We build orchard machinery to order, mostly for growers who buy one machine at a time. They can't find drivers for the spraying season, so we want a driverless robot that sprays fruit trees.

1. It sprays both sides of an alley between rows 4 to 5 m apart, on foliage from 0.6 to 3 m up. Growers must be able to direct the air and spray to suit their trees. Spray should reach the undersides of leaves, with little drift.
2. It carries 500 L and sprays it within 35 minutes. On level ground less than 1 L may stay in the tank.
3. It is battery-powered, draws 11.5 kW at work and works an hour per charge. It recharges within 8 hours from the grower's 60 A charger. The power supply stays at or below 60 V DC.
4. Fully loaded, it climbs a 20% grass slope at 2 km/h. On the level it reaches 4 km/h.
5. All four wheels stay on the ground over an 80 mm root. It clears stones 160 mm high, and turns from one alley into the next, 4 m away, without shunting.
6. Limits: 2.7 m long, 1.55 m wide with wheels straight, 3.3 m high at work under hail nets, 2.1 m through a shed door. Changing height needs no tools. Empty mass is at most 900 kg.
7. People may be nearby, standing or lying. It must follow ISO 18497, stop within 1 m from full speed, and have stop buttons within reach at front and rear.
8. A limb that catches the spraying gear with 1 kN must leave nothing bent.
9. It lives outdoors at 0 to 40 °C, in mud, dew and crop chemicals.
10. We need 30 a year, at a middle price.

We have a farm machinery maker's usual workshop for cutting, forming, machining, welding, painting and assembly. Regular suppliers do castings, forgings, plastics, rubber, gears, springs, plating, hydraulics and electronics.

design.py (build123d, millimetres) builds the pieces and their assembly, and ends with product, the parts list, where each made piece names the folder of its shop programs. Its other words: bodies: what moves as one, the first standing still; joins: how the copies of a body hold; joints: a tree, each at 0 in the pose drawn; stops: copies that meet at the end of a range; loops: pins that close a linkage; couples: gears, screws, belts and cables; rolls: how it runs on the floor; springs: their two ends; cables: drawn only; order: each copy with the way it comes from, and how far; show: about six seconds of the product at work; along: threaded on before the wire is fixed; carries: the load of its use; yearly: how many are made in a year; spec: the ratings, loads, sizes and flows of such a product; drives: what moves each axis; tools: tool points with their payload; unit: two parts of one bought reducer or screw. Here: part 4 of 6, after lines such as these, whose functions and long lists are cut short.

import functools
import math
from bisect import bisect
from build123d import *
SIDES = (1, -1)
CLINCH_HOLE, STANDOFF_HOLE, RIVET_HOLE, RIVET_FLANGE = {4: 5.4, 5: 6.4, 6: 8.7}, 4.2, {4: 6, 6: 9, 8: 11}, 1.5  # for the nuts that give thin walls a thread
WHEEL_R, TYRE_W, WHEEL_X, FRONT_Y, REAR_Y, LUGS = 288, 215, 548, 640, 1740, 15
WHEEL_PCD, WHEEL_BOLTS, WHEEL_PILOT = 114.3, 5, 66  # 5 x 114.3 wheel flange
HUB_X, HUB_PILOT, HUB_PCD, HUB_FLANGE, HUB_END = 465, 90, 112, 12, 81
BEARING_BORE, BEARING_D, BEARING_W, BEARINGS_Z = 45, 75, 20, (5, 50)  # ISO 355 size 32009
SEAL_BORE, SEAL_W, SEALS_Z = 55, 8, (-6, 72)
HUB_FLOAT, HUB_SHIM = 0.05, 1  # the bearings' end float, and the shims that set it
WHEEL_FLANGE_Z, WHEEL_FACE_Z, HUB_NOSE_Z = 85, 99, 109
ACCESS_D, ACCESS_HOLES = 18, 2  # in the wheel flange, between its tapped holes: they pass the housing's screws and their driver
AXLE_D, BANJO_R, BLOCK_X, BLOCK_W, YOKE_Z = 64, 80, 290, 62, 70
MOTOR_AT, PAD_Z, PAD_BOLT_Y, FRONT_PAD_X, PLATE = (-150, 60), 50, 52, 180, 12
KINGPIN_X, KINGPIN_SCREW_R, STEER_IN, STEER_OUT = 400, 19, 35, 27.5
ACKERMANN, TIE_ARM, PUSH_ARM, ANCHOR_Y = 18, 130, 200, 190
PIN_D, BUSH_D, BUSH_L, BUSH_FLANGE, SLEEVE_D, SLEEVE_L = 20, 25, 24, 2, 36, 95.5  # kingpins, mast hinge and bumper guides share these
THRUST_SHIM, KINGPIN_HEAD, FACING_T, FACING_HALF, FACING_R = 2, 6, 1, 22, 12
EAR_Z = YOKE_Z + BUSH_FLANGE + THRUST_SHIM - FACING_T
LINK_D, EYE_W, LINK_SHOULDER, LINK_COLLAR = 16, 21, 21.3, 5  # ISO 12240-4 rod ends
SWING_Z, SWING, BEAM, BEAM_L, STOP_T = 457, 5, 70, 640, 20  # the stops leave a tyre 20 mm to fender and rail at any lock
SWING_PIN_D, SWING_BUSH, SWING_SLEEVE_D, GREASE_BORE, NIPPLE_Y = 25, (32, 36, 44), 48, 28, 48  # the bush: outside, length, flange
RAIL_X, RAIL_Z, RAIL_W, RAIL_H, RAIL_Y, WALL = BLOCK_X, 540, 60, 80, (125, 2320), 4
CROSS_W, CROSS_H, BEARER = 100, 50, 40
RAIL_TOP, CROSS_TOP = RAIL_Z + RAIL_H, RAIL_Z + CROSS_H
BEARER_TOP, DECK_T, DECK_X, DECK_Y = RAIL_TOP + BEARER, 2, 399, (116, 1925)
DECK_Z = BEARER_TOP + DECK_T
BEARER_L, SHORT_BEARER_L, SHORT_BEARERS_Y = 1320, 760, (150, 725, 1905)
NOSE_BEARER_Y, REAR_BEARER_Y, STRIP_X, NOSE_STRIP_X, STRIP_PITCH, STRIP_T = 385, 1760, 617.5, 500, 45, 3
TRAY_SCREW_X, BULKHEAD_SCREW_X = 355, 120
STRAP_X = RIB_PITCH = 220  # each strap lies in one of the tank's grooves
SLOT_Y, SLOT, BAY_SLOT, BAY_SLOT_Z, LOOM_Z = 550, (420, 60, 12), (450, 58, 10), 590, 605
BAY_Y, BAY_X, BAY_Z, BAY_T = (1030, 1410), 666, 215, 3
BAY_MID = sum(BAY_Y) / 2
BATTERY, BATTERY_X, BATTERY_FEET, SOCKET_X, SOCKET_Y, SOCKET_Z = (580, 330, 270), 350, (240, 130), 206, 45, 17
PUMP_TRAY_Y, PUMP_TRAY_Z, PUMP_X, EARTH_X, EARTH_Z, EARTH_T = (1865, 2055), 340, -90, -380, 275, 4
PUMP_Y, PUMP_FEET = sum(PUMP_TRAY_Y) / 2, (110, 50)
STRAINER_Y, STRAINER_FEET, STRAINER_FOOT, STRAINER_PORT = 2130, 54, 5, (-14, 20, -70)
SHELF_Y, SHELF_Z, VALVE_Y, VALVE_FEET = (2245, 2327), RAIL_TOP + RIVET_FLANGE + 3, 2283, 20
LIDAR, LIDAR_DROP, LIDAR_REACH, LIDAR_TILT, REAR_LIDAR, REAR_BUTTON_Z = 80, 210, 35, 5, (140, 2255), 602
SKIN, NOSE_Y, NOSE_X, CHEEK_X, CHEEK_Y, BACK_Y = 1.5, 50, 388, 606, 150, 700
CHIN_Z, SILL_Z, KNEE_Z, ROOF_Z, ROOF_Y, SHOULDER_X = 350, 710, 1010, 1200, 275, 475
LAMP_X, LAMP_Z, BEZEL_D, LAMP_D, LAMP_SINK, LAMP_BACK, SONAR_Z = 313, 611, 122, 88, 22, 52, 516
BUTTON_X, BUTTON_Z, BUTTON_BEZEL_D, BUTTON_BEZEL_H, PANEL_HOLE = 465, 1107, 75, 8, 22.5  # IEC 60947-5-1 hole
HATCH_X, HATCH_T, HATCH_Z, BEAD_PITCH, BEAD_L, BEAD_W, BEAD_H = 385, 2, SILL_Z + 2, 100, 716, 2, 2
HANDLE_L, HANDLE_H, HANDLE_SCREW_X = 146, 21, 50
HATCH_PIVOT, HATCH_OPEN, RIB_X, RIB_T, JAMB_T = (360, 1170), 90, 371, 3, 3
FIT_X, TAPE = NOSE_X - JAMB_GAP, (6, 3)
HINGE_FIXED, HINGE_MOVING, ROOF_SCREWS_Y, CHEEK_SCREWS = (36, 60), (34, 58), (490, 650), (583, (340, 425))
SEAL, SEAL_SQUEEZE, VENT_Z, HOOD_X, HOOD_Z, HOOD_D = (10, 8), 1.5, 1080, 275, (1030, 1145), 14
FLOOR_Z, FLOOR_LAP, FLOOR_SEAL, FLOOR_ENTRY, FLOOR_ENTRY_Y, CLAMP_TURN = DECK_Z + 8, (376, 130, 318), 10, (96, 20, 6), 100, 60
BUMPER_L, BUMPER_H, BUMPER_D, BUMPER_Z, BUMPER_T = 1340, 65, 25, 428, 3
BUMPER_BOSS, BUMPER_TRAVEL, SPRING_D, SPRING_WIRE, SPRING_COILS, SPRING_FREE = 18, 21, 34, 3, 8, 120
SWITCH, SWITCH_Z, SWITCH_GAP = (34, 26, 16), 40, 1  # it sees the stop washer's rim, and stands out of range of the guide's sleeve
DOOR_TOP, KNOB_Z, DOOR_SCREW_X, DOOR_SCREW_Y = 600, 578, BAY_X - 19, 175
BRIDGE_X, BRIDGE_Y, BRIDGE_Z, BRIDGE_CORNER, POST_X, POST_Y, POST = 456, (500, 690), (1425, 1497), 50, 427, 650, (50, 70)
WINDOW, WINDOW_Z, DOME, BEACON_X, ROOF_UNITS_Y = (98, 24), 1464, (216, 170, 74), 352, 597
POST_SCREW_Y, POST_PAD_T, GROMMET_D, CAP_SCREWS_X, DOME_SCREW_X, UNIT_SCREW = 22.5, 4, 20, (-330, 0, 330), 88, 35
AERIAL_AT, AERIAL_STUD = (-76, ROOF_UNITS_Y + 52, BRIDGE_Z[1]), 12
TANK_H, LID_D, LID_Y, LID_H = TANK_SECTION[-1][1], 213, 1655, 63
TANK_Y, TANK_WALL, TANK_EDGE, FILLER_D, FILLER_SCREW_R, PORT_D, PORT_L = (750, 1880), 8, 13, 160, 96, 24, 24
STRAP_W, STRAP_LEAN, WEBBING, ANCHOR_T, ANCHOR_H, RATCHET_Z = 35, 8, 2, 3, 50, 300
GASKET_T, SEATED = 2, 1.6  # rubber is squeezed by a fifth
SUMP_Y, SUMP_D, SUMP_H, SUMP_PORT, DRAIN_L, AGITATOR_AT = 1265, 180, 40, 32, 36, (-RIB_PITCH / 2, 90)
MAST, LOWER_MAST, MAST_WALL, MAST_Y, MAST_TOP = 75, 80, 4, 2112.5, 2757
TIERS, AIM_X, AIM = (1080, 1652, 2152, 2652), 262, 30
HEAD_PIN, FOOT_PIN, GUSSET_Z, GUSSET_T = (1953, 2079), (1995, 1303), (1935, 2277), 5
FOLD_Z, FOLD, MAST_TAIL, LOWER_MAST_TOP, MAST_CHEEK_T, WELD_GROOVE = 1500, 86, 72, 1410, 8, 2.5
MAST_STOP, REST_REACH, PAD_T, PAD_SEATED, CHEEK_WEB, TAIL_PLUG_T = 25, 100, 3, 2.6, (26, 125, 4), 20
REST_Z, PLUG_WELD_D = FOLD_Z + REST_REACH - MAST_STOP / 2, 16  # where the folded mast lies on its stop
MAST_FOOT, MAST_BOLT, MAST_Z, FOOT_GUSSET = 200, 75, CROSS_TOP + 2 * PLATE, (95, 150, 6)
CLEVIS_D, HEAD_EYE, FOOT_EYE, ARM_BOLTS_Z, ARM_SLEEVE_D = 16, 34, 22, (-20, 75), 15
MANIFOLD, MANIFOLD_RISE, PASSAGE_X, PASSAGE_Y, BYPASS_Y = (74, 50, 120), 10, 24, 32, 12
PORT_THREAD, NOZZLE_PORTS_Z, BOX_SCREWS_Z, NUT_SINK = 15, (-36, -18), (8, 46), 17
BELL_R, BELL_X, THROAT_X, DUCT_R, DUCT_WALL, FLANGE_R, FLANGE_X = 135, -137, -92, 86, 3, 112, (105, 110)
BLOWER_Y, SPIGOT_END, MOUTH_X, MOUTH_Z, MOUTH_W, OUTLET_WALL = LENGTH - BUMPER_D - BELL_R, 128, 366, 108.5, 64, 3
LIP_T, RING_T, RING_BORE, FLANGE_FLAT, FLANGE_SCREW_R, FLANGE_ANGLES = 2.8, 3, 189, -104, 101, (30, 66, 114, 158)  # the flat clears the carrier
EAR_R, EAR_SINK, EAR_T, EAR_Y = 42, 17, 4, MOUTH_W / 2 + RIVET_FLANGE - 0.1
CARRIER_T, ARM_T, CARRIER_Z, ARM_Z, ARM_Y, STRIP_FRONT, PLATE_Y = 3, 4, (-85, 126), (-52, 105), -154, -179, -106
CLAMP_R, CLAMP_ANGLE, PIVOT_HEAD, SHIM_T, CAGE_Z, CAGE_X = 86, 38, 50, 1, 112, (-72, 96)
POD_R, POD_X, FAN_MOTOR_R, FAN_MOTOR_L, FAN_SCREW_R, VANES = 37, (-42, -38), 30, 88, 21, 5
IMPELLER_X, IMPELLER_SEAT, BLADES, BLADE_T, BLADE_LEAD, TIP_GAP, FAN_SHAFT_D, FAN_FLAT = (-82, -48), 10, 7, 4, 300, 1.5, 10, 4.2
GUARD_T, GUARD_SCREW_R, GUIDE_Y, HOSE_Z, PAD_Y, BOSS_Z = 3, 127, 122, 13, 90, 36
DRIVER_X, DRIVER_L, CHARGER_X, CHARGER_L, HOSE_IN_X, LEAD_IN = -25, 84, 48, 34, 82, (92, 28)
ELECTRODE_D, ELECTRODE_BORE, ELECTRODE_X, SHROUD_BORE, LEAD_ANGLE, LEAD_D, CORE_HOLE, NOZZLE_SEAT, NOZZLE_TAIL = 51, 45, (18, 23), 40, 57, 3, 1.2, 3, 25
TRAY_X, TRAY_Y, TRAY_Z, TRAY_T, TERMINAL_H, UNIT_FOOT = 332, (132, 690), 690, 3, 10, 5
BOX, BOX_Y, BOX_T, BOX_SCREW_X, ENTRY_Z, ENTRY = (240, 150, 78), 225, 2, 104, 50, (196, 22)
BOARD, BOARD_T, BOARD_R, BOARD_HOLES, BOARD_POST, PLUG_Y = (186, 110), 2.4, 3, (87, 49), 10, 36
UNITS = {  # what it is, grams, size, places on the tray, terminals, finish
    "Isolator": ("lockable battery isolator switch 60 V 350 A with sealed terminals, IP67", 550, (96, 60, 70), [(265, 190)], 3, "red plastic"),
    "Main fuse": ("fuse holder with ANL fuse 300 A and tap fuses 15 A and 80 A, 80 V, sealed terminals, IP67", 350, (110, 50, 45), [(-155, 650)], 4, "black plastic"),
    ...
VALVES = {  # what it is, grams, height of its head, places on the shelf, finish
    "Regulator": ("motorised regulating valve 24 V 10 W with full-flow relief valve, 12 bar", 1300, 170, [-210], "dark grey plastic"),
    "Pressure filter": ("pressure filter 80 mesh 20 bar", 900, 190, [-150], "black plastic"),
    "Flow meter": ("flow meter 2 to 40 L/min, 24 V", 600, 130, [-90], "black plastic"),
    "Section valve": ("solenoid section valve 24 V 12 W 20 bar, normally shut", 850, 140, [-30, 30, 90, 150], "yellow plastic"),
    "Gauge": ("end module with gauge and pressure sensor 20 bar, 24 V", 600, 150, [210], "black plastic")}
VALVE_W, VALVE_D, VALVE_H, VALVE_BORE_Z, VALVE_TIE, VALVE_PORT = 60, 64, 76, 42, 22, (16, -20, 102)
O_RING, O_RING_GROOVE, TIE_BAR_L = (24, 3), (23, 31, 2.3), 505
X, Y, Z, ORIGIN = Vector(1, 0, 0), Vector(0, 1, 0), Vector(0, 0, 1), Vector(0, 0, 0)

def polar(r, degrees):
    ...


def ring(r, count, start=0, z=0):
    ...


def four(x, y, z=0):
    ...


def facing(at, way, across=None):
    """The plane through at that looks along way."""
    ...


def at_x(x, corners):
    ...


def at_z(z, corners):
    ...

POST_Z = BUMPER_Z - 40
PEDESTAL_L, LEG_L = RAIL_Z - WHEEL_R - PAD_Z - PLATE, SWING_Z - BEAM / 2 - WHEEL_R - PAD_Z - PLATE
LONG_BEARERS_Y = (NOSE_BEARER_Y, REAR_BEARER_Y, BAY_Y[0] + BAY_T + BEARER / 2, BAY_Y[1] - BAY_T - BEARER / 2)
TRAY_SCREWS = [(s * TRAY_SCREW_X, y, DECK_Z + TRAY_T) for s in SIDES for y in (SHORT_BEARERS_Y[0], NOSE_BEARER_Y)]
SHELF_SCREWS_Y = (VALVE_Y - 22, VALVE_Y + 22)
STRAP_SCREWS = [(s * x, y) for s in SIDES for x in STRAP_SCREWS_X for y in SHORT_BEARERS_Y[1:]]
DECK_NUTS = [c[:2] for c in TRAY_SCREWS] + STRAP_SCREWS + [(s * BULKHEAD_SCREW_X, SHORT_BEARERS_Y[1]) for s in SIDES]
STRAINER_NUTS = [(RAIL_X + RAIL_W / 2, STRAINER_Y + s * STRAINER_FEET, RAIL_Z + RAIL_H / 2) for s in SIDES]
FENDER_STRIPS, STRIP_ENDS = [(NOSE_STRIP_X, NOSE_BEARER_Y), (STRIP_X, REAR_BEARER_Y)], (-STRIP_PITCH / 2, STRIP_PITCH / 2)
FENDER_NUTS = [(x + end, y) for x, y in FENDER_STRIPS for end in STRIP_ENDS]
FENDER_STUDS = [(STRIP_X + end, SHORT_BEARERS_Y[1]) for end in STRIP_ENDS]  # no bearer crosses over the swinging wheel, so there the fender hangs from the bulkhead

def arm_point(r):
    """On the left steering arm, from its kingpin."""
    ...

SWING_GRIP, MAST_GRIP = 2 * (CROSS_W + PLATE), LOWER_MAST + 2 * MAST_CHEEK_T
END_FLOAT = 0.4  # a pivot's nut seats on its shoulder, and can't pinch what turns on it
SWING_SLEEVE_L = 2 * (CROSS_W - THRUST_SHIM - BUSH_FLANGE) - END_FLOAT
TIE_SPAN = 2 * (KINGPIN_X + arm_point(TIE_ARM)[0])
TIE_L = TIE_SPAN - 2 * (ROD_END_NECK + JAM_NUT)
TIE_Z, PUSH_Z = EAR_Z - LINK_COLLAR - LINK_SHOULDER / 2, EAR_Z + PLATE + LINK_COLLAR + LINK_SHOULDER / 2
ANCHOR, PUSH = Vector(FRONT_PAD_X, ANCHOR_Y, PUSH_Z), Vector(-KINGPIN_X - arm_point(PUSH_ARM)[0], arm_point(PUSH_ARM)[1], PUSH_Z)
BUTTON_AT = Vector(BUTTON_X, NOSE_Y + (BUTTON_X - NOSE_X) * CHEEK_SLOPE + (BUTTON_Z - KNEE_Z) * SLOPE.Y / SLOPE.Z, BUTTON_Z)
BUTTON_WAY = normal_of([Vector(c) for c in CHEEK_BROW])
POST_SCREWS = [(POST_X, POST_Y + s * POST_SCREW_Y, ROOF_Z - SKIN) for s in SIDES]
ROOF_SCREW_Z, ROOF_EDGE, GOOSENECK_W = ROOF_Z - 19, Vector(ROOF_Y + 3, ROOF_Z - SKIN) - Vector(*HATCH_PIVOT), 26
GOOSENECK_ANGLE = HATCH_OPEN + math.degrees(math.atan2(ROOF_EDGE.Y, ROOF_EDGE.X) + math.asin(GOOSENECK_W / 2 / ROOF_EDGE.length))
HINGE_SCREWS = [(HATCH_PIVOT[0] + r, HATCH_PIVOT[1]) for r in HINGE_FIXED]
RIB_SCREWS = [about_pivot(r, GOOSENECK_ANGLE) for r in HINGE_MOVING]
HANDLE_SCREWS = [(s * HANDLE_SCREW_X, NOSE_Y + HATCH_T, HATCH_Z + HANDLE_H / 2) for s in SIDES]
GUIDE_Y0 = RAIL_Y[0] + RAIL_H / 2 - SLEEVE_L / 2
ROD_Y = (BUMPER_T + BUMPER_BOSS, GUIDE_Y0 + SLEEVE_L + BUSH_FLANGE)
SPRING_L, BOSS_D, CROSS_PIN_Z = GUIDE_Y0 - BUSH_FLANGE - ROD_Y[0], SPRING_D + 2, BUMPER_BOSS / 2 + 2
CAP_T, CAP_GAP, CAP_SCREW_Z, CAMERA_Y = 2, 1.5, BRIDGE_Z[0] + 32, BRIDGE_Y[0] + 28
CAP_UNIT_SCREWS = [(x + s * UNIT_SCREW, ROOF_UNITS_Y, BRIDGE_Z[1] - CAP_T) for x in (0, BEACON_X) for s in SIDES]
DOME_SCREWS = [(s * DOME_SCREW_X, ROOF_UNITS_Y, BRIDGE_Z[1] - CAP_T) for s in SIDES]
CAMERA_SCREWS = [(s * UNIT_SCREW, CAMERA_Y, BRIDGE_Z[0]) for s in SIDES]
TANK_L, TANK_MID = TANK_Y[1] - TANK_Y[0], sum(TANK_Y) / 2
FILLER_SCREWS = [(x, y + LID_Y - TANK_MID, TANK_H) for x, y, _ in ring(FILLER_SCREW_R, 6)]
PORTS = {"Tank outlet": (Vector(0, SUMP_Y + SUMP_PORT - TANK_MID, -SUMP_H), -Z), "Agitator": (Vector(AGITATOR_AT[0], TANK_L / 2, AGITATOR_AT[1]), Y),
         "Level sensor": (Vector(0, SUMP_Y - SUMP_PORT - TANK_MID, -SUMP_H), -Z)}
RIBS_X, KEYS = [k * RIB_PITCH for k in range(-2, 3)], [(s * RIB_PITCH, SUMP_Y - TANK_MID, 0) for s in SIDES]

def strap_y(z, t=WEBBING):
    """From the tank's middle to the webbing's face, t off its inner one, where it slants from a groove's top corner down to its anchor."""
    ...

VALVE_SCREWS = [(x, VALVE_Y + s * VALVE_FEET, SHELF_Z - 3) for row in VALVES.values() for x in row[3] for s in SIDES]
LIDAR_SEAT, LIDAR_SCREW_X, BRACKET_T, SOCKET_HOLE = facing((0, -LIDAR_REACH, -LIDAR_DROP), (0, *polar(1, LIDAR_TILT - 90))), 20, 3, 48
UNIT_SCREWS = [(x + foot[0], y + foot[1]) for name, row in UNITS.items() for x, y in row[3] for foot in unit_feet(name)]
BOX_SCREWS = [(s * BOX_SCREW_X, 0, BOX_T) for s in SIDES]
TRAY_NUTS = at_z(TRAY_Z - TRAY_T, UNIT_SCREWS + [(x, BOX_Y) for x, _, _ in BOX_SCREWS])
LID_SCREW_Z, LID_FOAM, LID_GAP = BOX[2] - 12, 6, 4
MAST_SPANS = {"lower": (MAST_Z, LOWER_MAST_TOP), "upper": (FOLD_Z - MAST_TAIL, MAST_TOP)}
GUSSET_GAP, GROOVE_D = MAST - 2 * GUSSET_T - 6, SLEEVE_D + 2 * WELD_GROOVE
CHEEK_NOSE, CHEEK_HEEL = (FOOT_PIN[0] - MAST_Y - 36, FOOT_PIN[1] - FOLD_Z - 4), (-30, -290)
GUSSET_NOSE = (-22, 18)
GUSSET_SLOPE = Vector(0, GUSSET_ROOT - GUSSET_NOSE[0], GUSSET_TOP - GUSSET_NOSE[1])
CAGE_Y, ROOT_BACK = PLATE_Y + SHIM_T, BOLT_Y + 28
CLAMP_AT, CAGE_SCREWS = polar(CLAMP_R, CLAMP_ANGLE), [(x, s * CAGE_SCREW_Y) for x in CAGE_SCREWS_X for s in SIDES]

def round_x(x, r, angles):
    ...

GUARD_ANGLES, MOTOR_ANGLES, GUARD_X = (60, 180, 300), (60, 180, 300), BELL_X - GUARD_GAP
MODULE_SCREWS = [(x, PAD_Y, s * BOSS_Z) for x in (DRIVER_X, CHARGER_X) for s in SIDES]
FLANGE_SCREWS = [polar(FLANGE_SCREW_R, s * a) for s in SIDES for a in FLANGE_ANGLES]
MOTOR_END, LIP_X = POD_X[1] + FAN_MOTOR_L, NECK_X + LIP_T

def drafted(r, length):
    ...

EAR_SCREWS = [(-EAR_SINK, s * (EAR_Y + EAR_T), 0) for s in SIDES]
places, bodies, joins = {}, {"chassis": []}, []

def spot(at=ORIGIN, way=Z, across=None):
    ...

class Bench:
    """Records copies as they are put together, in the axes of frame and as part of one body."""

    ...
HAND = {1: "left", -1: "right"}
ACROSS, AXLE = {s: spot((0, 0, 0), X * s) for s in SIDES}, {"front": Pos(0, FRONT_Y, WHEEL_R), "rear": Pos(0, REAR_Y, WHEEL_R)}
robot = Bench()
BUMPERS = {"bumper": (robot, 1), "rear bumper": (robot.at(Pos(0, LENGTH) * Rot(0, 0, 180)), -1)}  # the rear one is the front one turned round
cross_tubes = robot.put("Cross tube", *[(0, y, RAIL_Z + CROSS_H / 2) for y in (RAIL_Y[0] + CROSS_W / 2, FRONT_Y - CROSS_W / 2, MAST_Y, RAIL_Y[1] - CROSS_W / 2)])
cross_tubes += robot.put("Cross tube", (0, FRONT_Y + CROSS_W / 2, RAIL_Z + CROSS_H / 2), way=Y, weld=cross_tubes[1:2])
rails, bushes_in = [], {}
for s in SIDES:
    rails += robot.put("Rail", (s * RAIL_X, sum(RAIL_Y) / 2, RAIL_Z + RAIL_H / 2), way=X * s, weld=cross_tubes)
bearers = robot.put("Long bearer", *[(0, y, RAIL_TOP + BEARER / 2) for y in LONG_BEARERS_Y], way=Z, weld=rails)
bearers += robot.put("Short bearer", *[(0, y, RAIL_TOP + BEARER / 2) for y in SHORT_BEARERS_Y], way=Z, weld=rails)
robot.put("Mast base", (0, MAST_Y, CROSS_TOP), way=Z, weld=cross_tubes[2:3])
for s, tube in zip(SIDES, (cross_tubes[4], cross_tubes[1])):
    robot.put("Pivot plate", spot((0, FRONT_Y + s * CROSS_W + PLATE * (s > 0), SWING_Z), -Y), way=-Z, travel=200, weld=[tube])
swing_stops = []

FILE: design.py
for s, rail in zip(SIDES, rails):
    for name, (end, turn) in BUMPERS.items():
        post = end.put("Bumper post", Pos(s * turn * RAIL_X, RAIL_Y[0] + RAIL_H / 2, (RAIL_Z + POST_Z) / 2), way=-Z, weld=[rail])
        bushes_in[name, s * turn] = end.put("Pivot sleeve", spot((s * turn * RAIL_X, GUIDE_Y0, BUMPER_Z), Y), way=-Y, travel=150, weld=post)
    swing_stops += robot.put("Swing stop", (s * RAIL_X, FRONT_Y, RAIL_Z - STOP_T), way=-Z, weld=[rail])
    pedestal = robot.put("Pedestal", (s * RAIL_X, REAR_Y, RAIL_Z - PEDESTAL_L / 2), way=-Z, weld=[rail])
    robot.put("Axle foot", (s * RAIL_X, REAR_Y, WHEEL_R + PAD_Z), way=-Z, weld=pedestal)
SCANNERS = [robot.at(Pos(0, NOSE_BEARER_Y, RAIL_TOP)), robot.at(Pos(*REAR_LIDAR, RAIL_Z) * Rot(0, 0, 180))]
for scanner, tube in zip(SCANNERS, (bearers[0], cross_tubes[3])):
    scanner.put("Lidar bracket", ORIGIN, way=-Z, travel=200, weld=[tube])
robot.put("Pump tray", (0, PUMP_Y, PUMP_TRAY_Z), way=-Z, travel=300, weld=rails)
walls = [robot.put("Bay wall", spot((0, y, BAY_Z), -Y), way=-Z, travel=500, weld=[on])[0] for y, on in zip((BAY_Y[0] + BAY_T, BAY_Y[1]), bearers[2:4])]
trough = Bench(Pos(0, BAY_MID, BAY_Z))
floor = trough.put("Bay floor", ORIGIN, weld=walls)
trough.screws("Clinch nut M6", four(DOOR_SCREW_X, DOOR_SCREW_Y, BAY_T), Z, press=floor)
robot.take("bay floor", trough, -Z, 100)
for s in SIDES:
    robot.put("Door bar", spot((s * (BAY_X + 2), BAY_MID, KNOB_Z), X * -s), way=X * s, weld=walls)
deck = robot.put("Deck", (0, 0, BEARER_TOP), way=Z, weld=bearers)
robot.put("Tank key", *[(x, TANK_MID + y, DECK_Z) for x, y, _ in KEYS], way=Z, weld=deck)

# After coating it gets its rivet nuts, edge guards and bushes
for y, bearer_ in zip(LONG_BEARERS_Y + SHORT_BEARERS_Y, bearers):
    for piece, nuts in (("Rivet nut M8", DECK_NUTS), ("Rivet nut M6", [(s * x, at) for s in SIDES for x, at in FENDER_NUTS])):
        if spots := [(x, y, BEARER_TOP) for x, at in nuts if at == y]:
            robot.screws(piece, spots, Z, crimp=[bearer_])
robot.put("Deck grommet", (0, SLOT_Y, DECK_Z), way=Z, snap=deck)
for y, wall, way in zip(BAY_Y, walls, (-Y, Y)):
    robot.screws("Bay grommet", [(0, y, BAY_SLOT_Z)], way, 20, snap=[wall])
for s, rail in zip(SIDES, rails):
    robot.screws("Rivet nut M6", [(s * RAIL_X, y, RAIL_TOP) for y in SHELF_SCREWS_Y], Z, crimp=[rail])
robot.screws("Rivet nut M6", STRAINER_NUTS, X, crimp=rails[:1])
robot.screws("Rivet nut M6", [(EARTH_X, BAY_Y[1], EARTH_Z)], Y, crimp=walls[1:])
guides = {}
for (name, s), sleeve in bushes_in.items():
    end = BUMPERS[name][0]
    guides[name, s] = [end.screws("Acetal bush", [(s * RAIL_X, y, BUMPER_Z)], way, press=sleeve)[0] for y, way in ((GUIDE_Y0, -Y), (GUIDE_Y0 + SLEEVE_L, Y))]
    end.screws("Bumper switch", [(s * RAIL_X, RAIL_Y[0] + RAIL_H, BUMPER_Z + SWITCH_Z)], Y)
    end.screws("Cap screw M4x20", [(s * RAIL_X + k * 10, RAIL_Y[0] + RAIL_H + SWITCH[2], BUMPER_Z + SWITCH_Z) for k in SIDES], Y)
for scanner in SCANNERS:
    scanner.at(LIDAR_SEAT.location).put("Lidar", ORIGIN, way=Z)
    scanner.at(LIDAR_SEAT.location).screws("Button screw M5x10", [(s * LIDAR_SCREW_X, 0, -BRACKET_T) for s in SIDES], -Z)


def fit_hub(bench, wheel):
    """bench stands on the face that the housing is bolted to, with z outward."""
    cartridge = bench.aside()
    housing, cones = cartridge.put("Hub housing", ORIGIN), []
    for z, way, play in ((BEARINGS_Z[0] + BEARING_W, -Z, 0), (BEARINGS_Z[1], Z, HUB_FLOAT)):
        cup, cone = cartridge.step([cartridge.place("Bearing cup", spot((0, 0, z - play), way)), cartridge.place("Bearing cone", spot((0, 0, z), way), wheel)], way, 60)
        joins.append([cup, *housing, "press"])
        cones.append(cone)
        if len(cones) == 1:
            cartridge.put("Bearing spacer", (0, 0, z), way=Z, travel=80, body=wheel)
            cartridge.put("Bearing shim", (0, 0, BEARINGS_Z[1] - HUB_SHIM), way=Z, travel=60, body=wheel)
    cartridge.screws("Hub seal", [(0, 0, SEALS_Z[1])], Z, press=housing)
    # The inner cone stands on a tube anvil, through the housing's open end, while the hub is pressed in; the inner seal follows
    cartridge.put("Hub", ORIGIN, way=Z, travel=160, body=wheel, press=cones)
    cartridge.screws("Hub seal", [(0, 0, SEALS_Z[0] + SEAL_W)], -Z, press=housing)
    bench.take(f"{wheel} bearings", cartridge, Z, 200)
    # Two screws pass the access holes; the other two go in between the flanges, and half a turn of the hub brings the holes over them
    screws = ring(HUB_PCD / 2, 4, 45, HUB_FLANGE)
    bench.screws("Cap screw M10x25", screws[:ACCESS_HOLES], Z, 130)
    bench.put("Cap screw M10x25", *map(spot, screws[ACCESS_HOLES:]), way=[Z * 30, -Y * 60])
    bench.screws("Washer M20", [(0, 0, HUB_NOSE_Z)], Z, body=wheel)
    bench.screws("Lock nut M20", [(0, 0, HUB_NOSE_Z + 3)], Z, body=wheel)


def drive_unit(bench, end):
    motor = Vector(40, *MOTOR_AT)
    return [bench.place(f"{end} axle case", ORIGIN), bench.place(f"{end} motor", motor), bench.place(f"{end} brake", motor + X * 170)]


def link_nut(bench, at, way, body):
    bench.screws("Washer M12", [at], way, 24, body)
    bench.screws("Lock nut M12", [at + way * 2.5], way, 22, body)


def link_pin(bench, at, way, body):
    """Fits a stud to a plate whose near face lies at at, and gives the place of the nut that keeps its eye."""
    bench.screws("Link pin", [at], way, 40, body)
    link_nut(bench, at - way * PLATE, -way, body)
    return at + way * (LINK_COLLAR + LINK_SHOULDER), way, body


# Rear axle
rear = Bench(AXLE["rear"])
rear.step(drive_unit(rear, "Rear") + [rear.place("Rear half shaft", Pos(s * HUB_X) * ACROSS[s], f"rear {HAND[s]} wheel") for s in SIDES])
for s in SIDES:
    fit_hub(rear.at(Pos(s * HUB_X) * ACROSS[s]), f"rear {HAND[s]} wheel")
robot.take("rear axle", rear, -Z, 400)
robot.at(AXLE["rear"]).screws("Bolt M12x30", four(RAIL_X, PAD_BOLT_Y, PAD_Z - 14), -Z)

# Front axle
front = Bench(AXLE["front"], "front axle")
front.step(drive_unit(front, "Front") + [front.place("Front half shaft", Pos(s * KINGPIN_X) * ACROSS[s], f"{HAND[s]} half shaft") for s in SIDES]
           + [front.place("Stub shaft", Pos(s * HUB_X) * ACROSS[s], f"front {HAND[s]} wheel") for s in SIDES])
for s in SIDES:
    side, body = Pos(s * KINGPIN_X) * Rot(0, 90 - 90 * s, 0), f"{HAND[s]} knuckle"
    for up in SIDES:
        front.screws("Bronze bush", [(s * KINGPIN_X, 0, up * (YOKE_Z - 0.05))], Z * up, press=["Front axle case-1"])
    knuckle = front.at(side, body).aside()
    web = knuckle.put("Knuckle web", spot((HUB_X - KINGPIN_X - PLATE, 0, 0), X))
    knuckle.put(f"{HAND[s].title()} steering arm", (0, 0, s * (EAR_Z + PLATE / 2) - PLATE / 2), way=Z * s, weld=web)
    knuckle.put("Knuckle ear", spot((0, 0, -s * (EAR_Z + PLATE)), Z * s), way=Z * -s, weld=web)
    front.take(body, knuckle, X * s, 250)
    for up in SIDES:
        head = Vector(s * KINGPIN_X, 0, up * (EAR_Z + PLATE + KINGPIN_HEAD))
        front.put("Kingpin shim", spot((s * KINGPIN_X, 0, up * (YOKE_Z + BUSH_FLANGE)), Z * up), way=[X * -s * 65, -Y * 100], body=body)
        front.screws("Kingpin", [head - Z * up * KINGPIN_HEAD], Z * up, 60, body)
        front.screws("Cap screw M6x16", [head + Y * k * KINGPIN_SCREW_R for k in SIDES], Z * up, body=body)
        front.screws("Grease nipple", [head], Z * up, body=body)
    fit_hub(front.at(Pos(s * HUB_X) * ACROSS[s], body), f"front {HAND[s]} wheel")
TIE_Y, SWING_RISE = arm_point(TIE_ARM)[1], SWING_Z - WHEEL_R
tie = front.at(Pos(0, TIE_Y, TIE_Z), "tie rod").aside()
tie.put("Tie rod", ORIGIN)
for s in SIDES:
    tie.put("Thin nut M16", spot((s * TIE_L / 2, 0, 0), X * s), way=X * s)
    tie.put("Rod end", Pos(s * TIE_SPAN / 2) * Rot(0, 0, 90 + 90 * s), way=X * s)
eyes = [link_pin(front, Vector(s * TIE_SPAN / 2, TIE_Y, EAR_Z), -Z, f"{HAND[s]} knuckle") for s in SIDES]
front.take("tie rod", tie, -Z, 150)
eyes.append(link_pin(front, Vector(PUSH.X, PUSH.Y, EAR_Z + PLATE), Z, "right knuckle"))
STEER_WAY, ANCHOR_Z = (PUSH - ANCHOR).normalized(), PUSH_Z + LINK_SHOULDER / 2 + LINK_COLLAR
front.step([front.place("Steering actuator", spot(ANCHOR, Z, STEER_WAY), "steering actuator"), front.place("Steering rod", spot(PUSH, Z, STEER_WAY), "steering rod")], Z, 100)
beam = front.aside()
tube = beam.put("Swing beam", (0, 0, SWING_RISE))
sleeve = beam.put("Swing sleeve", spot((0, -SWING_SLEEVE_L / 2, SWING_RISE), Y), way=Y, travel=160, weld=tube)
for s in SIDES:
    leg = beam.put("Beam leg", (s * FRONT_PAD_X, 0, PAD_Z + PLATE + LEG_L / 2), way=-Z, weld=tube)
    beam.put("Axle foot", (s * FRONT_PAD_X, 0, PAD_Z), way=-Z, weld=leg)
    if s > 0:
        beam.put("Anchor plate", (ANCHOR.X, ANCHOR.Y, ANCHOR_Z), way=Y, weld=leg)
eyes.append(link_pin(beam, Vector(ANCHOR.X, ANCHOR.Y, ANCHOR_Z), -Z, "front axle"))
for s in SIDES:
    beam.screws("Swing bush", [(0, s * SWING_SLEEVE_L / 2, SWING_RISE)], Y * s, 50, press=sleeve)
beam.screws("Grease nipple", [(0.05 - SWING_SLEEVE_D / 2, NIPPLE_Y, SWING_RISE)], -X)
front.take("swing beam", beam, Z, 150)
front.screws("Bolt M12x30", four(FRONT_PAD_X, PAD_BOLT_Y, PAD_Z - 14), -Z)
for eye in eyes:
    link_nut(front, *eye)
robot.take("front axle", front, -Z, 400)
robot.put("Swing shim", *[spot((0, FRONT_Y + s * CROSS_W, SWING_Z), Y * -s) for s in SIDES], way=-X, travel=100)
robot.screws("Swing pin", [(0, FRONT_Y - SWING_GRIP / 2, SWING_Z)], -Y, 280)
robot.screws("Lock nut M20", [(0, FRONT_Y + SWING_GRIP / 2 + END_FLOAT, SWING_Z)], Y)

# Pump, batteries, doors and fenders
PUMP_AT, STRAINER_AT = Vector(PUMP_X, PUMP_Y, PUMP_TRAY_Z + 3), Vector(RAIL_X + RAIL_W / 2 + RIVET_FLANGE, STRAINER_Y, RAIL_Z + RAIL_H / 2)
robot.put("Pump", PUMP_AT, way=Y, travel=450)
robot.screws("Button screw M8x16", [PUMP_AT + Vector(c) for c in four(*PUMP_FEET, -3)], -Z)
robot.put("Strainer", STRAINER_AT, way=X)
robot.screws("Button screw M6x20", [STRAINER_AT + Vector(STRAINER_FOOT, s * STRAINER_FEET) for s in SIDES], X, 100)
for s in SIDES:
    bay = robot.at(Pos(0, BAY_MID, BAY_Z) * Rot(0, 0, 90 - 90 * s))
    bay.put("Battery", (BATTERY_X, 0, BAY_T), way=X, travel=650)
    bay.screws("Button screw M8x16", [(BATTERY_X + x, y, 0) for x, y, _ in four(*BATTERY_FEET)], -Z)
    bay.put("Battery door", (BAY_X, 0, 0), way=X)
    bay.screws("Button screw M6x10", [(DOOR_SCREW_X, k * DOOR_SCREW_Y, -DECK_T) for k in SIDES], -Z)
    bay.screws("Door knob", [(BAY_X + 2 + DECK_T, 0, KNOB_Z - BAY_Z)], X)
    wing = Bench()
    fender = wing.put(f"{HAND[s].title()} fender", ORIGIN)
    wing.put("Stud M6x16", *[(s * x, y, BEARER_TOP) for x, y in FENDER_STUDS], way=-Z, travel=30, press=fender)
    robot.take(f"{HAND[s]} fender", wing, Z, 320)
    robot.put("Fender strip", *[(s * x, y, DECK_Z) for x, y in FENDER_STRIPS], way=Z)
    robot.screws("Button screw M6x20", [(s * x, y, DECK_Z + STRIP_T) for x, y in FENDER_NUTS], Z)

# Equipment tray
tray = Bench()
plate = tray.put("Equipment tray", ORIGIN)
tray.screws("Clinch nut M5", TRAY_NUTS, -Z, press=plate)
tray.put("Tray grommet", (0, SLOT_Y, TRAY_Z), way=Z, snap=plate)
for unit, row in UNITS.items():
    tray.put(unit, *[(x, y, TRAY_Z) for x, y in row[3]], way=Z)
tray.screws("Button screw M5x12", at_z(TRAY_Z + UNIT_FOOT, UNIT_SCREWS), Z, 100)
control = tray.at(Pos(0, BOX_Y, TRAY_Z)).aside()
case = control.put("Control box", ORIGIN)
control.put("Standoff M3x10", *four(*BOARD_HOLES), way=-Z, travel=30, press=case)
for s in SIDES:
    control.screws("Clinch nut M4", [(s * (BOX[0] / 2 - BOX_T), 0, LID_SCREW_Z)], X * -s, press=case)
control.screws("Cable entry", [(0, BOX[1] / 2, ENTRY_Z - 10)], Y, snap=case)
control.put("Spray board", (0, 0, BOARD_POST), way=Z)
control.screws("Pan screw M3x6", four(*BOARD_HOLES, BOARD_POST + BOARD_T), Z, 80)
tray.take("control box", control, Z, 120)
control = tray.at(Pos(0, BOX_Y, TRAY_Z))
control.screws("Button screw M5x10", BOX_SCREWS, Z, 100)
lid = control.aside()
cover = lid.put("Control lid", ORIGIN)
lid.put("Lid gasket", (0, 0, BOX[2] + LID_GAP - LID_FOAM), way=-Z, travel=40, glue=cover)
tray.take("control lid", lid, Z, 60)
for s in SIDES:
    control.screws("Button screw M4x8", [(s * (BOX[0] / 2 + BOX_T + 0.2), 0, LID_SCREW_Z)], X * s, 20)
robot.take("equipment", tray, Z, 200)
robot.screws("Button screw M8x25", TRAY_SCREWS, Z, 150)

# The housing is TIG welded and dressed, then fitted out
housing = Bench()
bulkhead, panel, flanks, jambs = housing.put("Bulkhead", ORIGIN), [], {}, {}
housing.put("Vent hood", ORIGIN, way=Y, weld=bulkhead)
for s in SIDES:
    hand = HAND[s].title()
    side = housing.aside()
    flank = side.put(f"{hand} cheek side", ORIGIN, weld=bulkhead)
    side.screws("Clinch nut M6", [(s * CHEEK_SCREWS[0], y, DECK_Z + SKIN) for y in CHEEK_SCREWS[1]], Z, press=flank)
    housing.take(f"{HAND[s]} cheek side", side, X * s, 100)
    brow = housing.put(f"{hand} cheek front", ORIGIN, way=-Y, weld=flank)
    frame = housing.aside()
    jamb = frame.put("Jamb", (s * (NOSE_X + JAMB_T / 2) - JAMB_T / 2, 0, 0), weld=flank + brow)
    frame.screws("Clinch nut M6", at_x(s * (NOSE_X + JAMB_T), HINGE_SCREWS + [(y, ROOF_SCREW_Z) for y in ROOF_SCREWS_Y]), X * s, press=jamb)
    housing.take(f"{HAND[s]} jamb", frame, X * -s, 100)
    housing.put("Post pad", (s * POST_X, POST_Y, ROOF_Z - SKIN - POST_PAD_T), way=[X * s * 6, -Z * 100, X * -s * 200, -Y * 700], weld=jamb + flank)
    panel += brow
    flanks[s], jambs[s] = flank, jamb
nose_floor = housing.put("Nose floor", ORIGIN, way=-Z, travel=400, weld=panel + flanks[1] + flanks[-1])
housing.put("Front panel", ORIGIN, way=-Y, weld=panel + nose_floor)
housing.put("Floor seal", ORIGIN, way=-Z, travel=400, glue=nose_floor)
housing.put("Floor grommet", (0, FLOOR_ENTRY_Y, FLOOR_Z + SKIN), way=Z, snap=nose_floor)
housing.put("Hatch buffer", *[spot((s * (RIB_X + RIB_T / 2), NOSE_Y + 14, SILL_Z), -Z) for s in SIDES], way=Z, glue=["Front panel-1"])
housing.put("Sill seal", (0, NOSE_Y + SEAL[0] / 2, SILL_Z), way=Z, glue=["Front panel-1"])
for s in SIDES:
    housing.put("Side seal", (s * (NOSE_X - SEAL[0] / 2) - SEAL[0] / 2, 0, 0), way=Vector(0, -1, 1).normalized(), glue=jambs[s])
    housing.put("Grommet", (s * POST_X, POST_Y, ROOF_Z), way=-Z, travel=30, snap=flanks[s])
    lamp = housing.at(spot((s * LAMP_X, NOSE_Y, LAMP_Z), Y))
    lamp.put("Lamp bezel", ORIGIN, way=-Z)
    lamp.step([lamp.place("Headlamp", ORIGIN), lamp.place("Headlamp lens", ORIGIN)], -Z)
    lamp.put("Lamp clamp", Rot(0, 0, s * CLAMP_TURN), way=Z)
    lamp.screws("Button screw M8x12", [(0, 0, LAMP_BACK + 2)], Z)
    button = housing.at(spot((s * BUTTON_AT.X, BUTTON_AT.Y, BUTTON_Z), (s * BUTTON_WAY.X, BUTTON_WAY.Y, BUTTON_WAY.Z)))
    button.put("Button bezel", ORIGIN, way=Z)
    button.put("Stop button", (0, 0, 3), way=Z)
    button.screws("Panel nut", [(0, 0, -SKIN)], -Z, 60)
housing.screws("Sonar", [(s * LAMP_X, NOSE_Y, SONAR_Z) for s in SIDES], -Y, 60)
housing.step([housing.place(piece, spot((0, NOSE_Y, SONAR_Z), -Y)) for piece in ("Front camera", "Camera window")], -Y)
housing.screws("Panel nut", [(x, NOSE_Y + SKIN, SONAR_Z) for x in (-LAMP_X, 0, LAMP_X)], Y)
hatch = Bench(body="hatch")
skin = hatch.put("Hatch", ORIGIN)
hatch.put("Hatch rib", *[(s * (RIB_X + RIB_T / 2) - RIB_T / 2, 0, 0) for s in SIDES], way=Y, travel=400, weld=skin)
hatch.put("Hatch handle", spot((0, NOSE_Y, HATCH_Z + HANDLE_H / 2), -Y), way=-Y)
hatch.screws("Tapping screw 4.2x13", HANDLE_SCREWS, Y)
for s in SIDES:
    pivot = Vector(s * FIT_X, *HATCH_PIVOT)
    hatch.step([hatch.place("Hinge base", spot(pivot, X * -s, Y), "chassis"), hatch.place("Hinge arm", spot(pivot, X * -s, (0, *polar(1, GOOSENECK_ANGLE))))], X * s)
    hatch.screws("Button screw M5x8", at_x(s * RIB_X, RIB_SCREWS), X * -s)
housing.take("hatch", hatch, Vector(0, -1, 1).normalized(), 500)
for s in SIDES:
    housing.put("Jamb shim", *[spot(at, X * s) for at in at_x(s * FIT_X, HINGE_SCREWS)], way=Z, travel=60)
    housing.screws("Button screw M6x16", at_x(s * (FIT_X - 3), HINGE_SCREWS), X * -s)
    housing.put("Roof seal", (s * (NOSE_X - TAPE[1] / 2), 0, 0), way=Z, travel=30, glue=jambs[s])
roof = housing.put("Roof", ORIGIN, way=Z)
housing.put("Top seal", ORIGIN, way=-Z, travel=900, glue=roof)
for s in SIDES:
    housing.put("Jamb shim", *[spot((s * FIT_X, y, ROOF_SCREW_Z), X * s) for y in ROOF_SCREWS_Y], way=[-Z * 80, X * -s * 60, -Z * 800])
    housing.screws("Button screw M6x12", [(s * (FIT_X - SKIN), y, ROOF_SCREW_Z) for y in ROOF_SCREWS_Y], X * -s)

bridge = Bench()
girder = bridge.put("Bridge beam", ORIGIN)
bridge.screws("Clinch nut M5", [(x, BRIDGE_Y[1] - CAP_T - 3, CAP_SCREW_Z) for x in CAP_SCREWS_X], -Y, press=girder)
for s in SIDES:
    post = bridge.put("Bridge post", (s * POST_X, POST_Y, (ROOF_Z + BRIDGE_Z[0]) / 2), way=-Z, weld=girder)
    bridge.put("Post plug", (s * POST_X, POST_Y, ROOF_Z), way=-Z, weld=post)
bridge.put("Depth camera", (0, CAMERA_Y, BRIDGE_Z[0] + 3), way=[Y * 30, Z * 100])
bridge.screws("Button screw M5x10", CAMERA_SCREWS, -Z)
cap = Bench()
cap.put("Bridge cap", ORIGIN)
cap.put("Antenna", (0, ROOF_UNITS_Y, BRIDGE_Z[1]), way=Z)
cap.put("Beacon", (BEACON_X, ROOF_UNITS_Y, BRIDGE_Z[1]), way=Z)
cap.screws("Button screw M5x10", CAP_UNIT_SCREWS, -Z, 90)
cap.put("Aerial", AERIAL_AT, way=Z)
cap.screws("Thin nut M10", [Vector(AERIAL_AT) - Z * CAP_T], -Z, 90)
cap.put("Antenna dome", (0, ROOF_UNITS_Y, BRIDGE_Z[1]), way=Z)
cap.screws("Tapping screw 4.2x13", DOME_SCREWS, -Z, 90)
bridge.take("bridge cap", cap, Z, 120)
bridge.screws("Button screw M5x10", [(x, BRIDGE_Y[1], CAP_SCREW_Z) for x in CAP_SCREWS_X], Y)
housing.take("bridge", bridge, Z, 100)
housing.screws("Button screw M8x20", [(s * x, y, z - POST_PAD_T) for s in SIDES for x, y, z in POST_SCREWS], -Z, 600)
robot.take("housing", housing, Z, 600)
robot.screws("Button screw M6x10", [(s * CHEEK_SCREWS[0], y, BEARER_TOP) for s in SIDES for y in CHEEK_SCREWS[1]], -Z)
robot.screws("Button screw M8x25", [(s * BULKHEAD_SCREW_X, SHORT_BEARERS_Y[1], DECK_Z + SKIN) for s in SIDES], Z)
robot.put("Fender strip", *[(s * STRIP_X, SHORT_BEARERS_Y[1], DECK_Z + SKIN) for s in SIDES], way=Z)
robot.screws("Lock nut M6", [(s * x, y, DECK_Z + SKIN + STRIP_T) for s in SIDES for x, y in FENDER_STUDS], Z)

bumper_stops, bumper_springs = [], []
for name, (end, _) in BUMPERS.items():
    bumper = end.at(Pos(0, 0, BUMPER_Z), name).aside()
    bar = bumper.put(name.capitalize(), ORIGIN)
    bumper.screws("Bumper boss", [(s * RAIL_X, BUMPER_T, 0) for s in SIDES], Y, weld=bar)
    rods = bumper.screws("Bumper rod", [(s * RAIL_X, ROD_Y[0], 0) for s in SIDES], Y)
    bumper.screws("Set screw M6x35", [(s * RAIL_X, BUMPER_T + CROSS_PIN_Z, -BOSS_D / 2) for s in SIDES], -Z, 60)
    springs = bumper.screws("Bumper spring", [(s * RAIL_X, ROD_Y[0], 0) for s in SIDES], Y, 240)
    end.take(name, bumper, -Y, 260)
    washers = end.screws("Stop washer", [(s * RAIL_X, ROD_Y[1], BUMPER_Z) for s in SIDES], Y, body=name)
    end.screws("Lock nut M12", [(s * RAIL_X, ROD_Y[1] + 4, BUMPER_Z) for s in SIDES], Y, body=name)
    bumper_stops += [{"joint": name, "at": 0, "between": [washers[0], guides[name, 1][1]]}, {"joint": name, "at": BUMPER_TRAVEL, "between": [rods[0], guides[name, 1][0]]}]
    bumper_springs += [{"copy": spring, "from": [name, list(bumper.point((s * RAIL_X, ROD_Y[0], 0)))], "to": ["chassis", list(bumper.point((s * RAIL_X, ROD_Y[0] + SPRING_L, 0)))]}
                       for s, spring in zip(SIDES, springs)]

# Tank
tank = Bench(Pos(0, TANK_MID, DECK_Z))
tank.put("Tank", ORIGIN)
FILLER = Vector(0, LID_Y - TANK_MID, TANK_H)
for fitting, (at, out) in PORTS.items():
    via_filler = [out * -90, FILLER - Z * 200 - at + out * 90, Z * 300]
    seat, way, head_path, nut_path = (at - out * TANK_WALL, -out, via_filler, out) if fitting == "Tank outlet" else (at, out, out, via_filler)
    tank.put("Port gasket", spot(seat, way), way=head_path)
    tank.put(fitting, spot(seat + way * SEATED, way), way=head_path)
    tank.put("Back nut", spot(seat - way * TANK_WALL, -way), way=nut_path)
DRAIN = PORTS["Tank outlet"][0] + Z * (TANK_WALL + SEATED - DRAIN_L)
tank.put("Outlet elbow", DRAIN, way=-Z)
tank.put("Filler gasket", FILLER, way=Z)
tank.put("Filler ring", FILLER + Z * SEATED, way=Z)
tank.screws("Button screw M5x25", [Vector(at) + Z * (SEATED + 6) for at in FILLER_SCREWS], Z, 60)
for at in FILLER_SCREWS:
    tank.put("Flange nut", spot(Vector(at) - Z * TANK_WALL, -Z), way=[Z * -20, FILLER - Vector(at), Z * 120])
tank.put("Filler basket", FILLER + Z * SEATED, way=Z, travel=260)
tank.put("Tank lid", FILLER + Z * SEATED, way=Z)
robot.take("tank", tank, Z, 1000)
ANCHORS_Z = dict(zip(SHORT_BEARERS_Y[1:], (DECK_Z + SKIN, DECK_Z)))
for s in SIDES:
    anchors = [robot.place("Strap anchor", spot((s * STRAP_X, y, z), Z, X * end)) for end, (y, z) in zip(SIDES, ANCHORS_Z.items())]
    robot.step([robot.place("Tank strap", (s * STRAP_X, TANK_MID, DECK_Z)), *anchors, robot.place("Strap ratchet", spot((s * STRAP_X, TANK_MID + strap_y(RATCHET_Z), DECK_Z + RATCHET_Z), (0, *polar(1, STRAP_LEAN))))], Z, 600)
robot.screws("Button screw M8x25", [(x, y, ANCHORS_Z[y] + ANCHOR_T) for x, y in STRAP_SCREWS], Z, 600)

# The steel lower mast and the carriers are MIG welded, and the aluminium upper mast is TIG welded
lower = Bench(Pos(0, MAST_Y, 0))
foot = lower.put("Mast foot", (0, 0, MAST_Z - PLATE))
column = lower.put("Lower mast", (0, 0, sum(MAST_SPANS["lower"]) / 2), way=Z, weld=foot)
lower.put("Lower mast cap", (0, 0, LOWER_MAST_TOP - 3), way=Z, weld=column)
for k in range(4):
    lower.at(Rot(0, 0, 90 * k)).put("Foot gusset", (LOWER_MAST / 2, 0, MAST_Z), way=X, weld=foot + column)
cheeks = [lower.put("Mast cheek", (s * (LOWER_MAST + MAST_CHEEK_T) / 2 - MAST_CHEEK_T / 2, 0, FOLD_Z), way=X * s, weld=column)[0] for s in SIDES]
CHEEK_EDGE = Vector(0, *CHEEK_HEEL) - Vector(0, *CHEEK_NOSE)
lower.put("Cheek web", spot(Vector(0, *CHEEK_NOSE) + Z * FOLD_Z, X.cross(CHEEK_EDGE)), way=CHEEK_EDGE.cross(X).normalized(), travel=40, weld=cheeks)
mast_stops = {}
for angle, z in ((0, MAST_STOP / 2 - MAST_TAIL), (FOLD, REST_Z - FOLD_Z)):
    seat = lower.at(Pos(0, 0, FOLD_Z) * Rot(angle, 0, 0) * Pos(0, -MAST / 2 - PAD_SEATED, z))
    mast_stops[angle] = seat, seat.put("Mast stop", -Y * MAST_STOP / 2, way=Y, travel=120, weld=cheeks)
mast_stops = {angle: seat.screws("Stop pad", [ORIGIN], Y, 120, glue=bar)[0] for angle, (seat, bar) in mast_stops.items()}
robot.take("lower mast", lower, Z, 100)
robot.screws("Bolt M12x25", [(x, MAST_Y + y, z) for x, y, z in four(MAST_BOLT, MAST_BOLT, MAST_Z)], Z)
upper = Bench(Pos(0, MAST_Y, 0), "mast")
column = upper.put("Upper mast", (0, 0, sum(MAST_SPANS["upper"]) / 2))
upper.put("Tail plug", (0, 0, REST_Z - TAIL_PLUG_T / 2), way=-Z, travel=200, weld=column)
SLEEVE_X = LOWER_MAST / 2 - BUSH_FLANGE - END_FLOAT / 2
sleeve = upper.put("Mast sleeve", spot((-SLEEVE_X, 0, FOLD_Z), X), way=X, weld=column)
upper.put("Mast cap", (0, 0, MAST_TOP - 3), way=Z, weld=column)

upper.put("Tail plug", (0, 0, FOLD_Z - MAST_TAIL + WELD_GROOVE), way=-Z, weld=column)
HEAD, FOOT = Vector(0, *HEAD_PIN), Vector(0, *FOOT_PIN)
gussets = upper.put("Gusset", *[HEAD + Vector(s * (GUSSET_GAP + GUSSET_T) / 2 - GUSSET_T / 2, -MAST_Y) for s in SIDES], way=-Y, weld=column)
web_plane = facing(HEAD + Vector(0, GUSSET_NOSE[0] - MAST_Y, GUSSET_NOSE[1]), X.cross(GUSSET_SLOPE)).offset(-GUSSET_T)
upper.put("Gusset web", web_plane.location, way=web_plane.z_dir, weld=gussets)
for s in SIDES:
    upper.screws("Acetal bush", [(s * SLEEVE_X, 0, FOLD_Z)], X * s, press=sleeve)
robot.take("upper mast", upper, Z, 150)
robot.screws("Mast pin", [(-MAST_GRIP / 2, MAST_Y, FOLD_Z)], -X, 140)
robot.screws("Lock nut M16", [(MAST_GRIP / 2 + END_FLOAT, MAST_Y, FOLD_Z)], X)
FOLD_WAY = (FOOT - HEAD).normalized()
robot.step([robot.place("Fold actuator", spot(HEAD, -FOLD_WAY), "fold actuator"), robot.place("Fold rod", spot(FOOT, -FOLD_WAY), "fold rod")], [-Y * 80, Z * 100])
for end, at, eye, grip, body in (("Head", HEAD, HEAD_EYE, GUSSET_GAP + 2 * GUSSET_T, "mast"), ("Foot", FOOT, FOOT_EYE, MAST_GRIP, "chassis")):
    robot.put(f"{end} spacer", *[spot(at + X * s * (eye / 2 + 0.1), X * s) for s in SIDES], way=-Y, travel=50, body=body)
    robot.screws(f"{end} pin", [at - X * grip / 2], -X, 130, body)
    link_nut(robot, at + X * (grip / 2 + END_FLOAT), X, body)

train = Bench(Pos(0, VALVE_Y, SHELF_Z))
MODULES = [(valve, x) for valve, row in VALVES.items() for x in row[3]]
for k, (valve, x) in enumerate(MODULES):
    if k:
        train.screws("O-ring 24x3", [(x - (VALVE_W + O_RING_GROOVE[2]) / 2, 0, VALVE_BORE_Z)], X)
    train.put(valve, (x, 0, 0), way=X if k else None)
for s in SIDES:
    bar = Vector(0, s * VALVE_TIE, VALVE_BORE_Z + s * VALVE_TIE)
    train.screws("Threaded rod M6x505", [bar + X * TIE_BAR_L / 2], X, TIE_BAR_L)
    for end in SIDES:
        train.screws("Washer M6", [bar + X * end * len(MODULES) * VALVE_W / 2], X * end)
        train.screws("Lock nut M6", [bar + X * end * (len(MODULES) * VALVE_W / 2 + 1.6)], X * end)
shelf = Bench()
shelf.put("Valve shelf", ORIGIN)
shelf.screws("Stop button", [(0, SHELF_Y[1], REAR_BUTTON_Z)], Y, 60)
shelf.screws("Panel nut", [(0, SHELF_Y[1] - 3, REAR_BUTTON_Z)], -Y, 60)
shelf.take("valve modules", train, Z, 100)
shelf.screws("Button screw M6x12", VALVE_SCREWS, -Z)
robot.take("valve train", shelf, Y, 150)
robot.screws("Button screw M6x20", [(s * RAIL_X, y, SHELF_Z) for s in SIDES for y in SHELF_SCREWS_Y], Z)


def fit_blower(bench, name, side):
    """bench stands where the aim axis meets the fan's axis, with x along the jet; side is -1 where it lies turned over."""
    bench.put("Aim shim", spot((0, CAGE_Y, 0), -Y, (CLAMP_AT[0], 0, side * CLAMP_AT[1])), way=Y, travel=250)
    cage = bench.aside()
    walls = cage.put("Cage", ORIGIN)
    clamp = Vector(CLAMP_AT[0], CAGE_Y + CARRIER_T, side * CLAMP_AT[1])
    cage.screws("Clinch nut M6", [clamp], Y, 220, press=walls)
    bench.take(f"{name} cage", cage, Y, 250)
    bench.screws("Aim pivot", [(0, PLATE_Y - CARRIER_T - END_FLOAT, 0)], -Y, 90)
    bench.screws("Thin nut M12", [(0, CAGE_Y + CARRIER_T, 0)], Y, 220)
    bench.screws("Washer M6", [(clamp.X, PLATE_Y - CARRIER_T, clamp.Z)], -Y, 90)
    screw = bench.screws("Cap screw M6x16", [(clamp.X, PLATE_Y - CARRIER_T - 1.6, clamp.Z)], -Y, 90)
    fan, spinning = bench.aside(), name.replace("blower", "fan")
    fan.put("Fan duct", ORIGIN)
    motor = fan.step([fan.place("Fan motor", ORIGIN), fan.place("Fan rotor", ORIGIN, spinning)], X, 240)
    fan.screws("Cap screw M4x12", round_x(POD_X[0], FAN_SCREW_R, MOTOR_ANGLES), -X, 120)
    fan.put("Tail cone", (MOTOR_END, 0, 0), way=X)
    fan.screws("Cap screw M4x12", [(MOTOR_END + 4, 0, 0)], X, 100)
    fan.put("Impeller", ORIGIN, way=-X, body=spinning)
    fan.screws("Washer M8", [(IMPELLER_X[0], 0, 0)], -X, 70, spinning)
    fan.screws("Lock nut M8", [(IMPELLER_X[0] - 1.6, 0, 0)], -X, 70, spinning)
    fan.put("Guard", (GUARD_X - GUARD_T, 0, 0), way=-X, travel=30)
    fan.screws("Tapping screw 4.2x13", round_x(GUARD_X - GUARD_T, GUARD_SCREW_R, GUARD_ANGLES), -X)
    fan.put("Fan driver", (DRIVER_X, PAD_Y, 0), way=Y, travel=60)
    fan.put("Charger", (CHARGER_X, PAD_Y, 0), way=Y, travel=60)
    fan.screws("Tapping screw 4.2x13", [(x, y + 3, z) for x, y, z in MODULE_SCREWS], Y, 60)
    fork = bench.aside()
    outlet = fork.put("Outlet", ORIGIN)
    for s in SIDES:
        mouth = fork.at(Pos(MOUTH_X, 0, s * MOUTH_Z))
        for ear in SIDES:
            mouth.screws("Rivet nut M4", [(-EAR_SINK, ear * MOUTH_W / 2, 0)], Y * ear, crimp=outlet)
        head = mouth.aside()
        holder = head.put("Nozzle holder", ORIGIN)
        head.put("Electrode", spot((ELECTRODE_X[0], 0, 0), X), way=-X, glue=holder)
        head.put("Potting", spot(ORIGIN, X), glue=holder)
        head.steps[-1]["in_place"] = "poured"
        head.step([head.place(piece, spot((NOZZLE_SEAT, 0, 0), X)) for piece in ("Nozzle", "Nozzle cap")], X, 60)
        head.screws("Thin nut M10", [ORIGIN], -X, 70)
        mouth.take(f"{name} nozzle {1 + (s < 0)}", head, X, 80)
        for ear, at in zip(SIDES, EAR_SCREWS):
            mouth.screws("Button screw M4x16", [at], Y * ear)
    fan.take(f"{name} outlet", fork, X, 60)
    for s in SIDES:
        fan.put("Clamp ring", spot((LIP_X + RING_T * (s < 0), 0, 0), X * s), way=Z * s, travel=120)
    for y, z in FLANGE_SCREWS:
        fan.put("Cap screw M4x12", spot((drafted(FLANGE_X[0], abs(z) - 3.5), y, z), -X), way=[-X * 14, Vector(0, y, z) * 1.5])
    bench.take(name, fan, Y, 260)
    for s in SIDES:
        bench.screws("Tapping screw 4.8x16", at_z(s * CAGE_Z, CAGE_SCREWS), Z * s)
    return screw[0], motor


tiers, blowers = [], {}
for k, z in enumerate(TIERS):
    size, body = (MAST, "mast") if k else (LOWER_MAST, "chassis")
    back = robot.at(Pos(0, MAST_Y + size / 2, z + MANIFOLD_RISE), body)
    back.screws("Rivet nut M6", [(0, 0, z_) for z_ in BOX_SCREWS_Z], Y, crimp=["Upper mast-1" if k else "Lower mast-1"])
    manifold = back.aside()
    manifold.put("Manifold", ORIGIN)
    manifold.screws("Hose fitting", [(s * PASSAGE_X, PASSAGE_Y, -MANIFOLD[2] / 2) for s in SIDES], -Z)
    manifold.screws("Hose fitting" if k < 2 else "Port plug", [(s * PASSAGE_X, PASSAGE_Y, MANIFOLD[2] / 2) for s in SIDES], Z)
    manifold.screws("Tube fitting", [(s * PASSAGE_X, MANIFOLD[1], port) for s in SIDES for port in NOZZLE_PORTS_Z], Y)
    back.take(f"manifold {k + 1}", manifold, Y, 100)
    back.screws("Manifold sleeve", [(0, 0, z_) for z_ in BOX_SCREWS_Z], Y, 80)
    back.screws("Junction box", [(0, MANIFOLD[1], 0)], Y)
    back.screws("Cap screw M6x70", [(0, MANIFOLD[1] + 6, z_) for z_ in BOX_SCREWS_Z], Y, 120)
    tiers.append(back)
    robot.screws("Upper arm sleeve" if k else "Lower arm sleeve", [(0, MAST_Y, z + dz) for dz in ARM_BOLTS_Z], X, 100, body)
    carriers = {}
    for s in SIDES:
        frame = robot.at(Pos(s * (AIM_X + (size - MAST) / 2), BLOWER_Y, z), body)
        weldment = frame.aside()
        arm = weldment.put(f"{HAND[s].title()} tier arm", ORIGIN)
        ribs = [weldment.put("Arm rib", spot((0, 0, edge - (up + s) * ARM_T / 2), Z * s, X * s), way=Z * up, weld=arm)[0] for up, edge in zip(SIDES, reversed(ARM_Z))]
        carriers[s] = frame, weldment.put(f"{HAND[s].title()} carrier", ORIGIN, way=Y, weld=arm + ribs)[0]
        frame.take(f"{HAND[s]} carrier {k + 1}", weldment, X * s, 100)
    robot.screws("Cap screw M8x100", [(-size / 2 - ARM_T, MAST_Y, z + dz) for dz in ARM_BOLTS_Z], -X, 340, body)
    robot.screws("Lock nut M8", [(size / 2 + ARM_T, MAST_Y, z + dz) for dz in ARM_BOLTS_Z], X, 40, body)
    for s, (frame, carrier) in carriers.items():
        name = f"{HAND[s]} blower {k + 1}"
        bench = frame.at(Rot(0, 90 - 90 * s, 0), name)
        blowers[name] = (k, s, bench, carrier, *fit_blower(bench, name, s))

# Wheels
WHEELS = {f"{end} {HAND[s]} wheel": (AXLE[end] * Pos(s * WHEEL_X), s) for end in ("rear", "front") for s in SIDES}
for name, (frame, s) in WHEELS.items():
    wheel = robot.at(frame, name)
    wheel.step([wheel.place("Rim", ACROSS[s]), wheel.place("Tyre", spot(ORIGIN, X, -Z))], X * s, 280)
    wheel.at(ACROSS[s]).screws("Bolt M12x20", ring(WHEEL_PCD / 2, WHEEL_BOLTS, 90, HUB_X + WHEEL_FACE_Z - WHEEL_X + 5), Z, 140)
EARTH = Vector(EARTH_X, BAY_Y[1] + RIVET_FLANGE, EARTH_Z)
robot.put("Earth strap", EARTH, way=Y, travel=20)
robot.screws("Washer M6", [EARTH + Y * EARTH_T], Y)
robot.screws("Button screw M6x20", [EARTH + Y * (EARTH_T + 1.6)], Y)
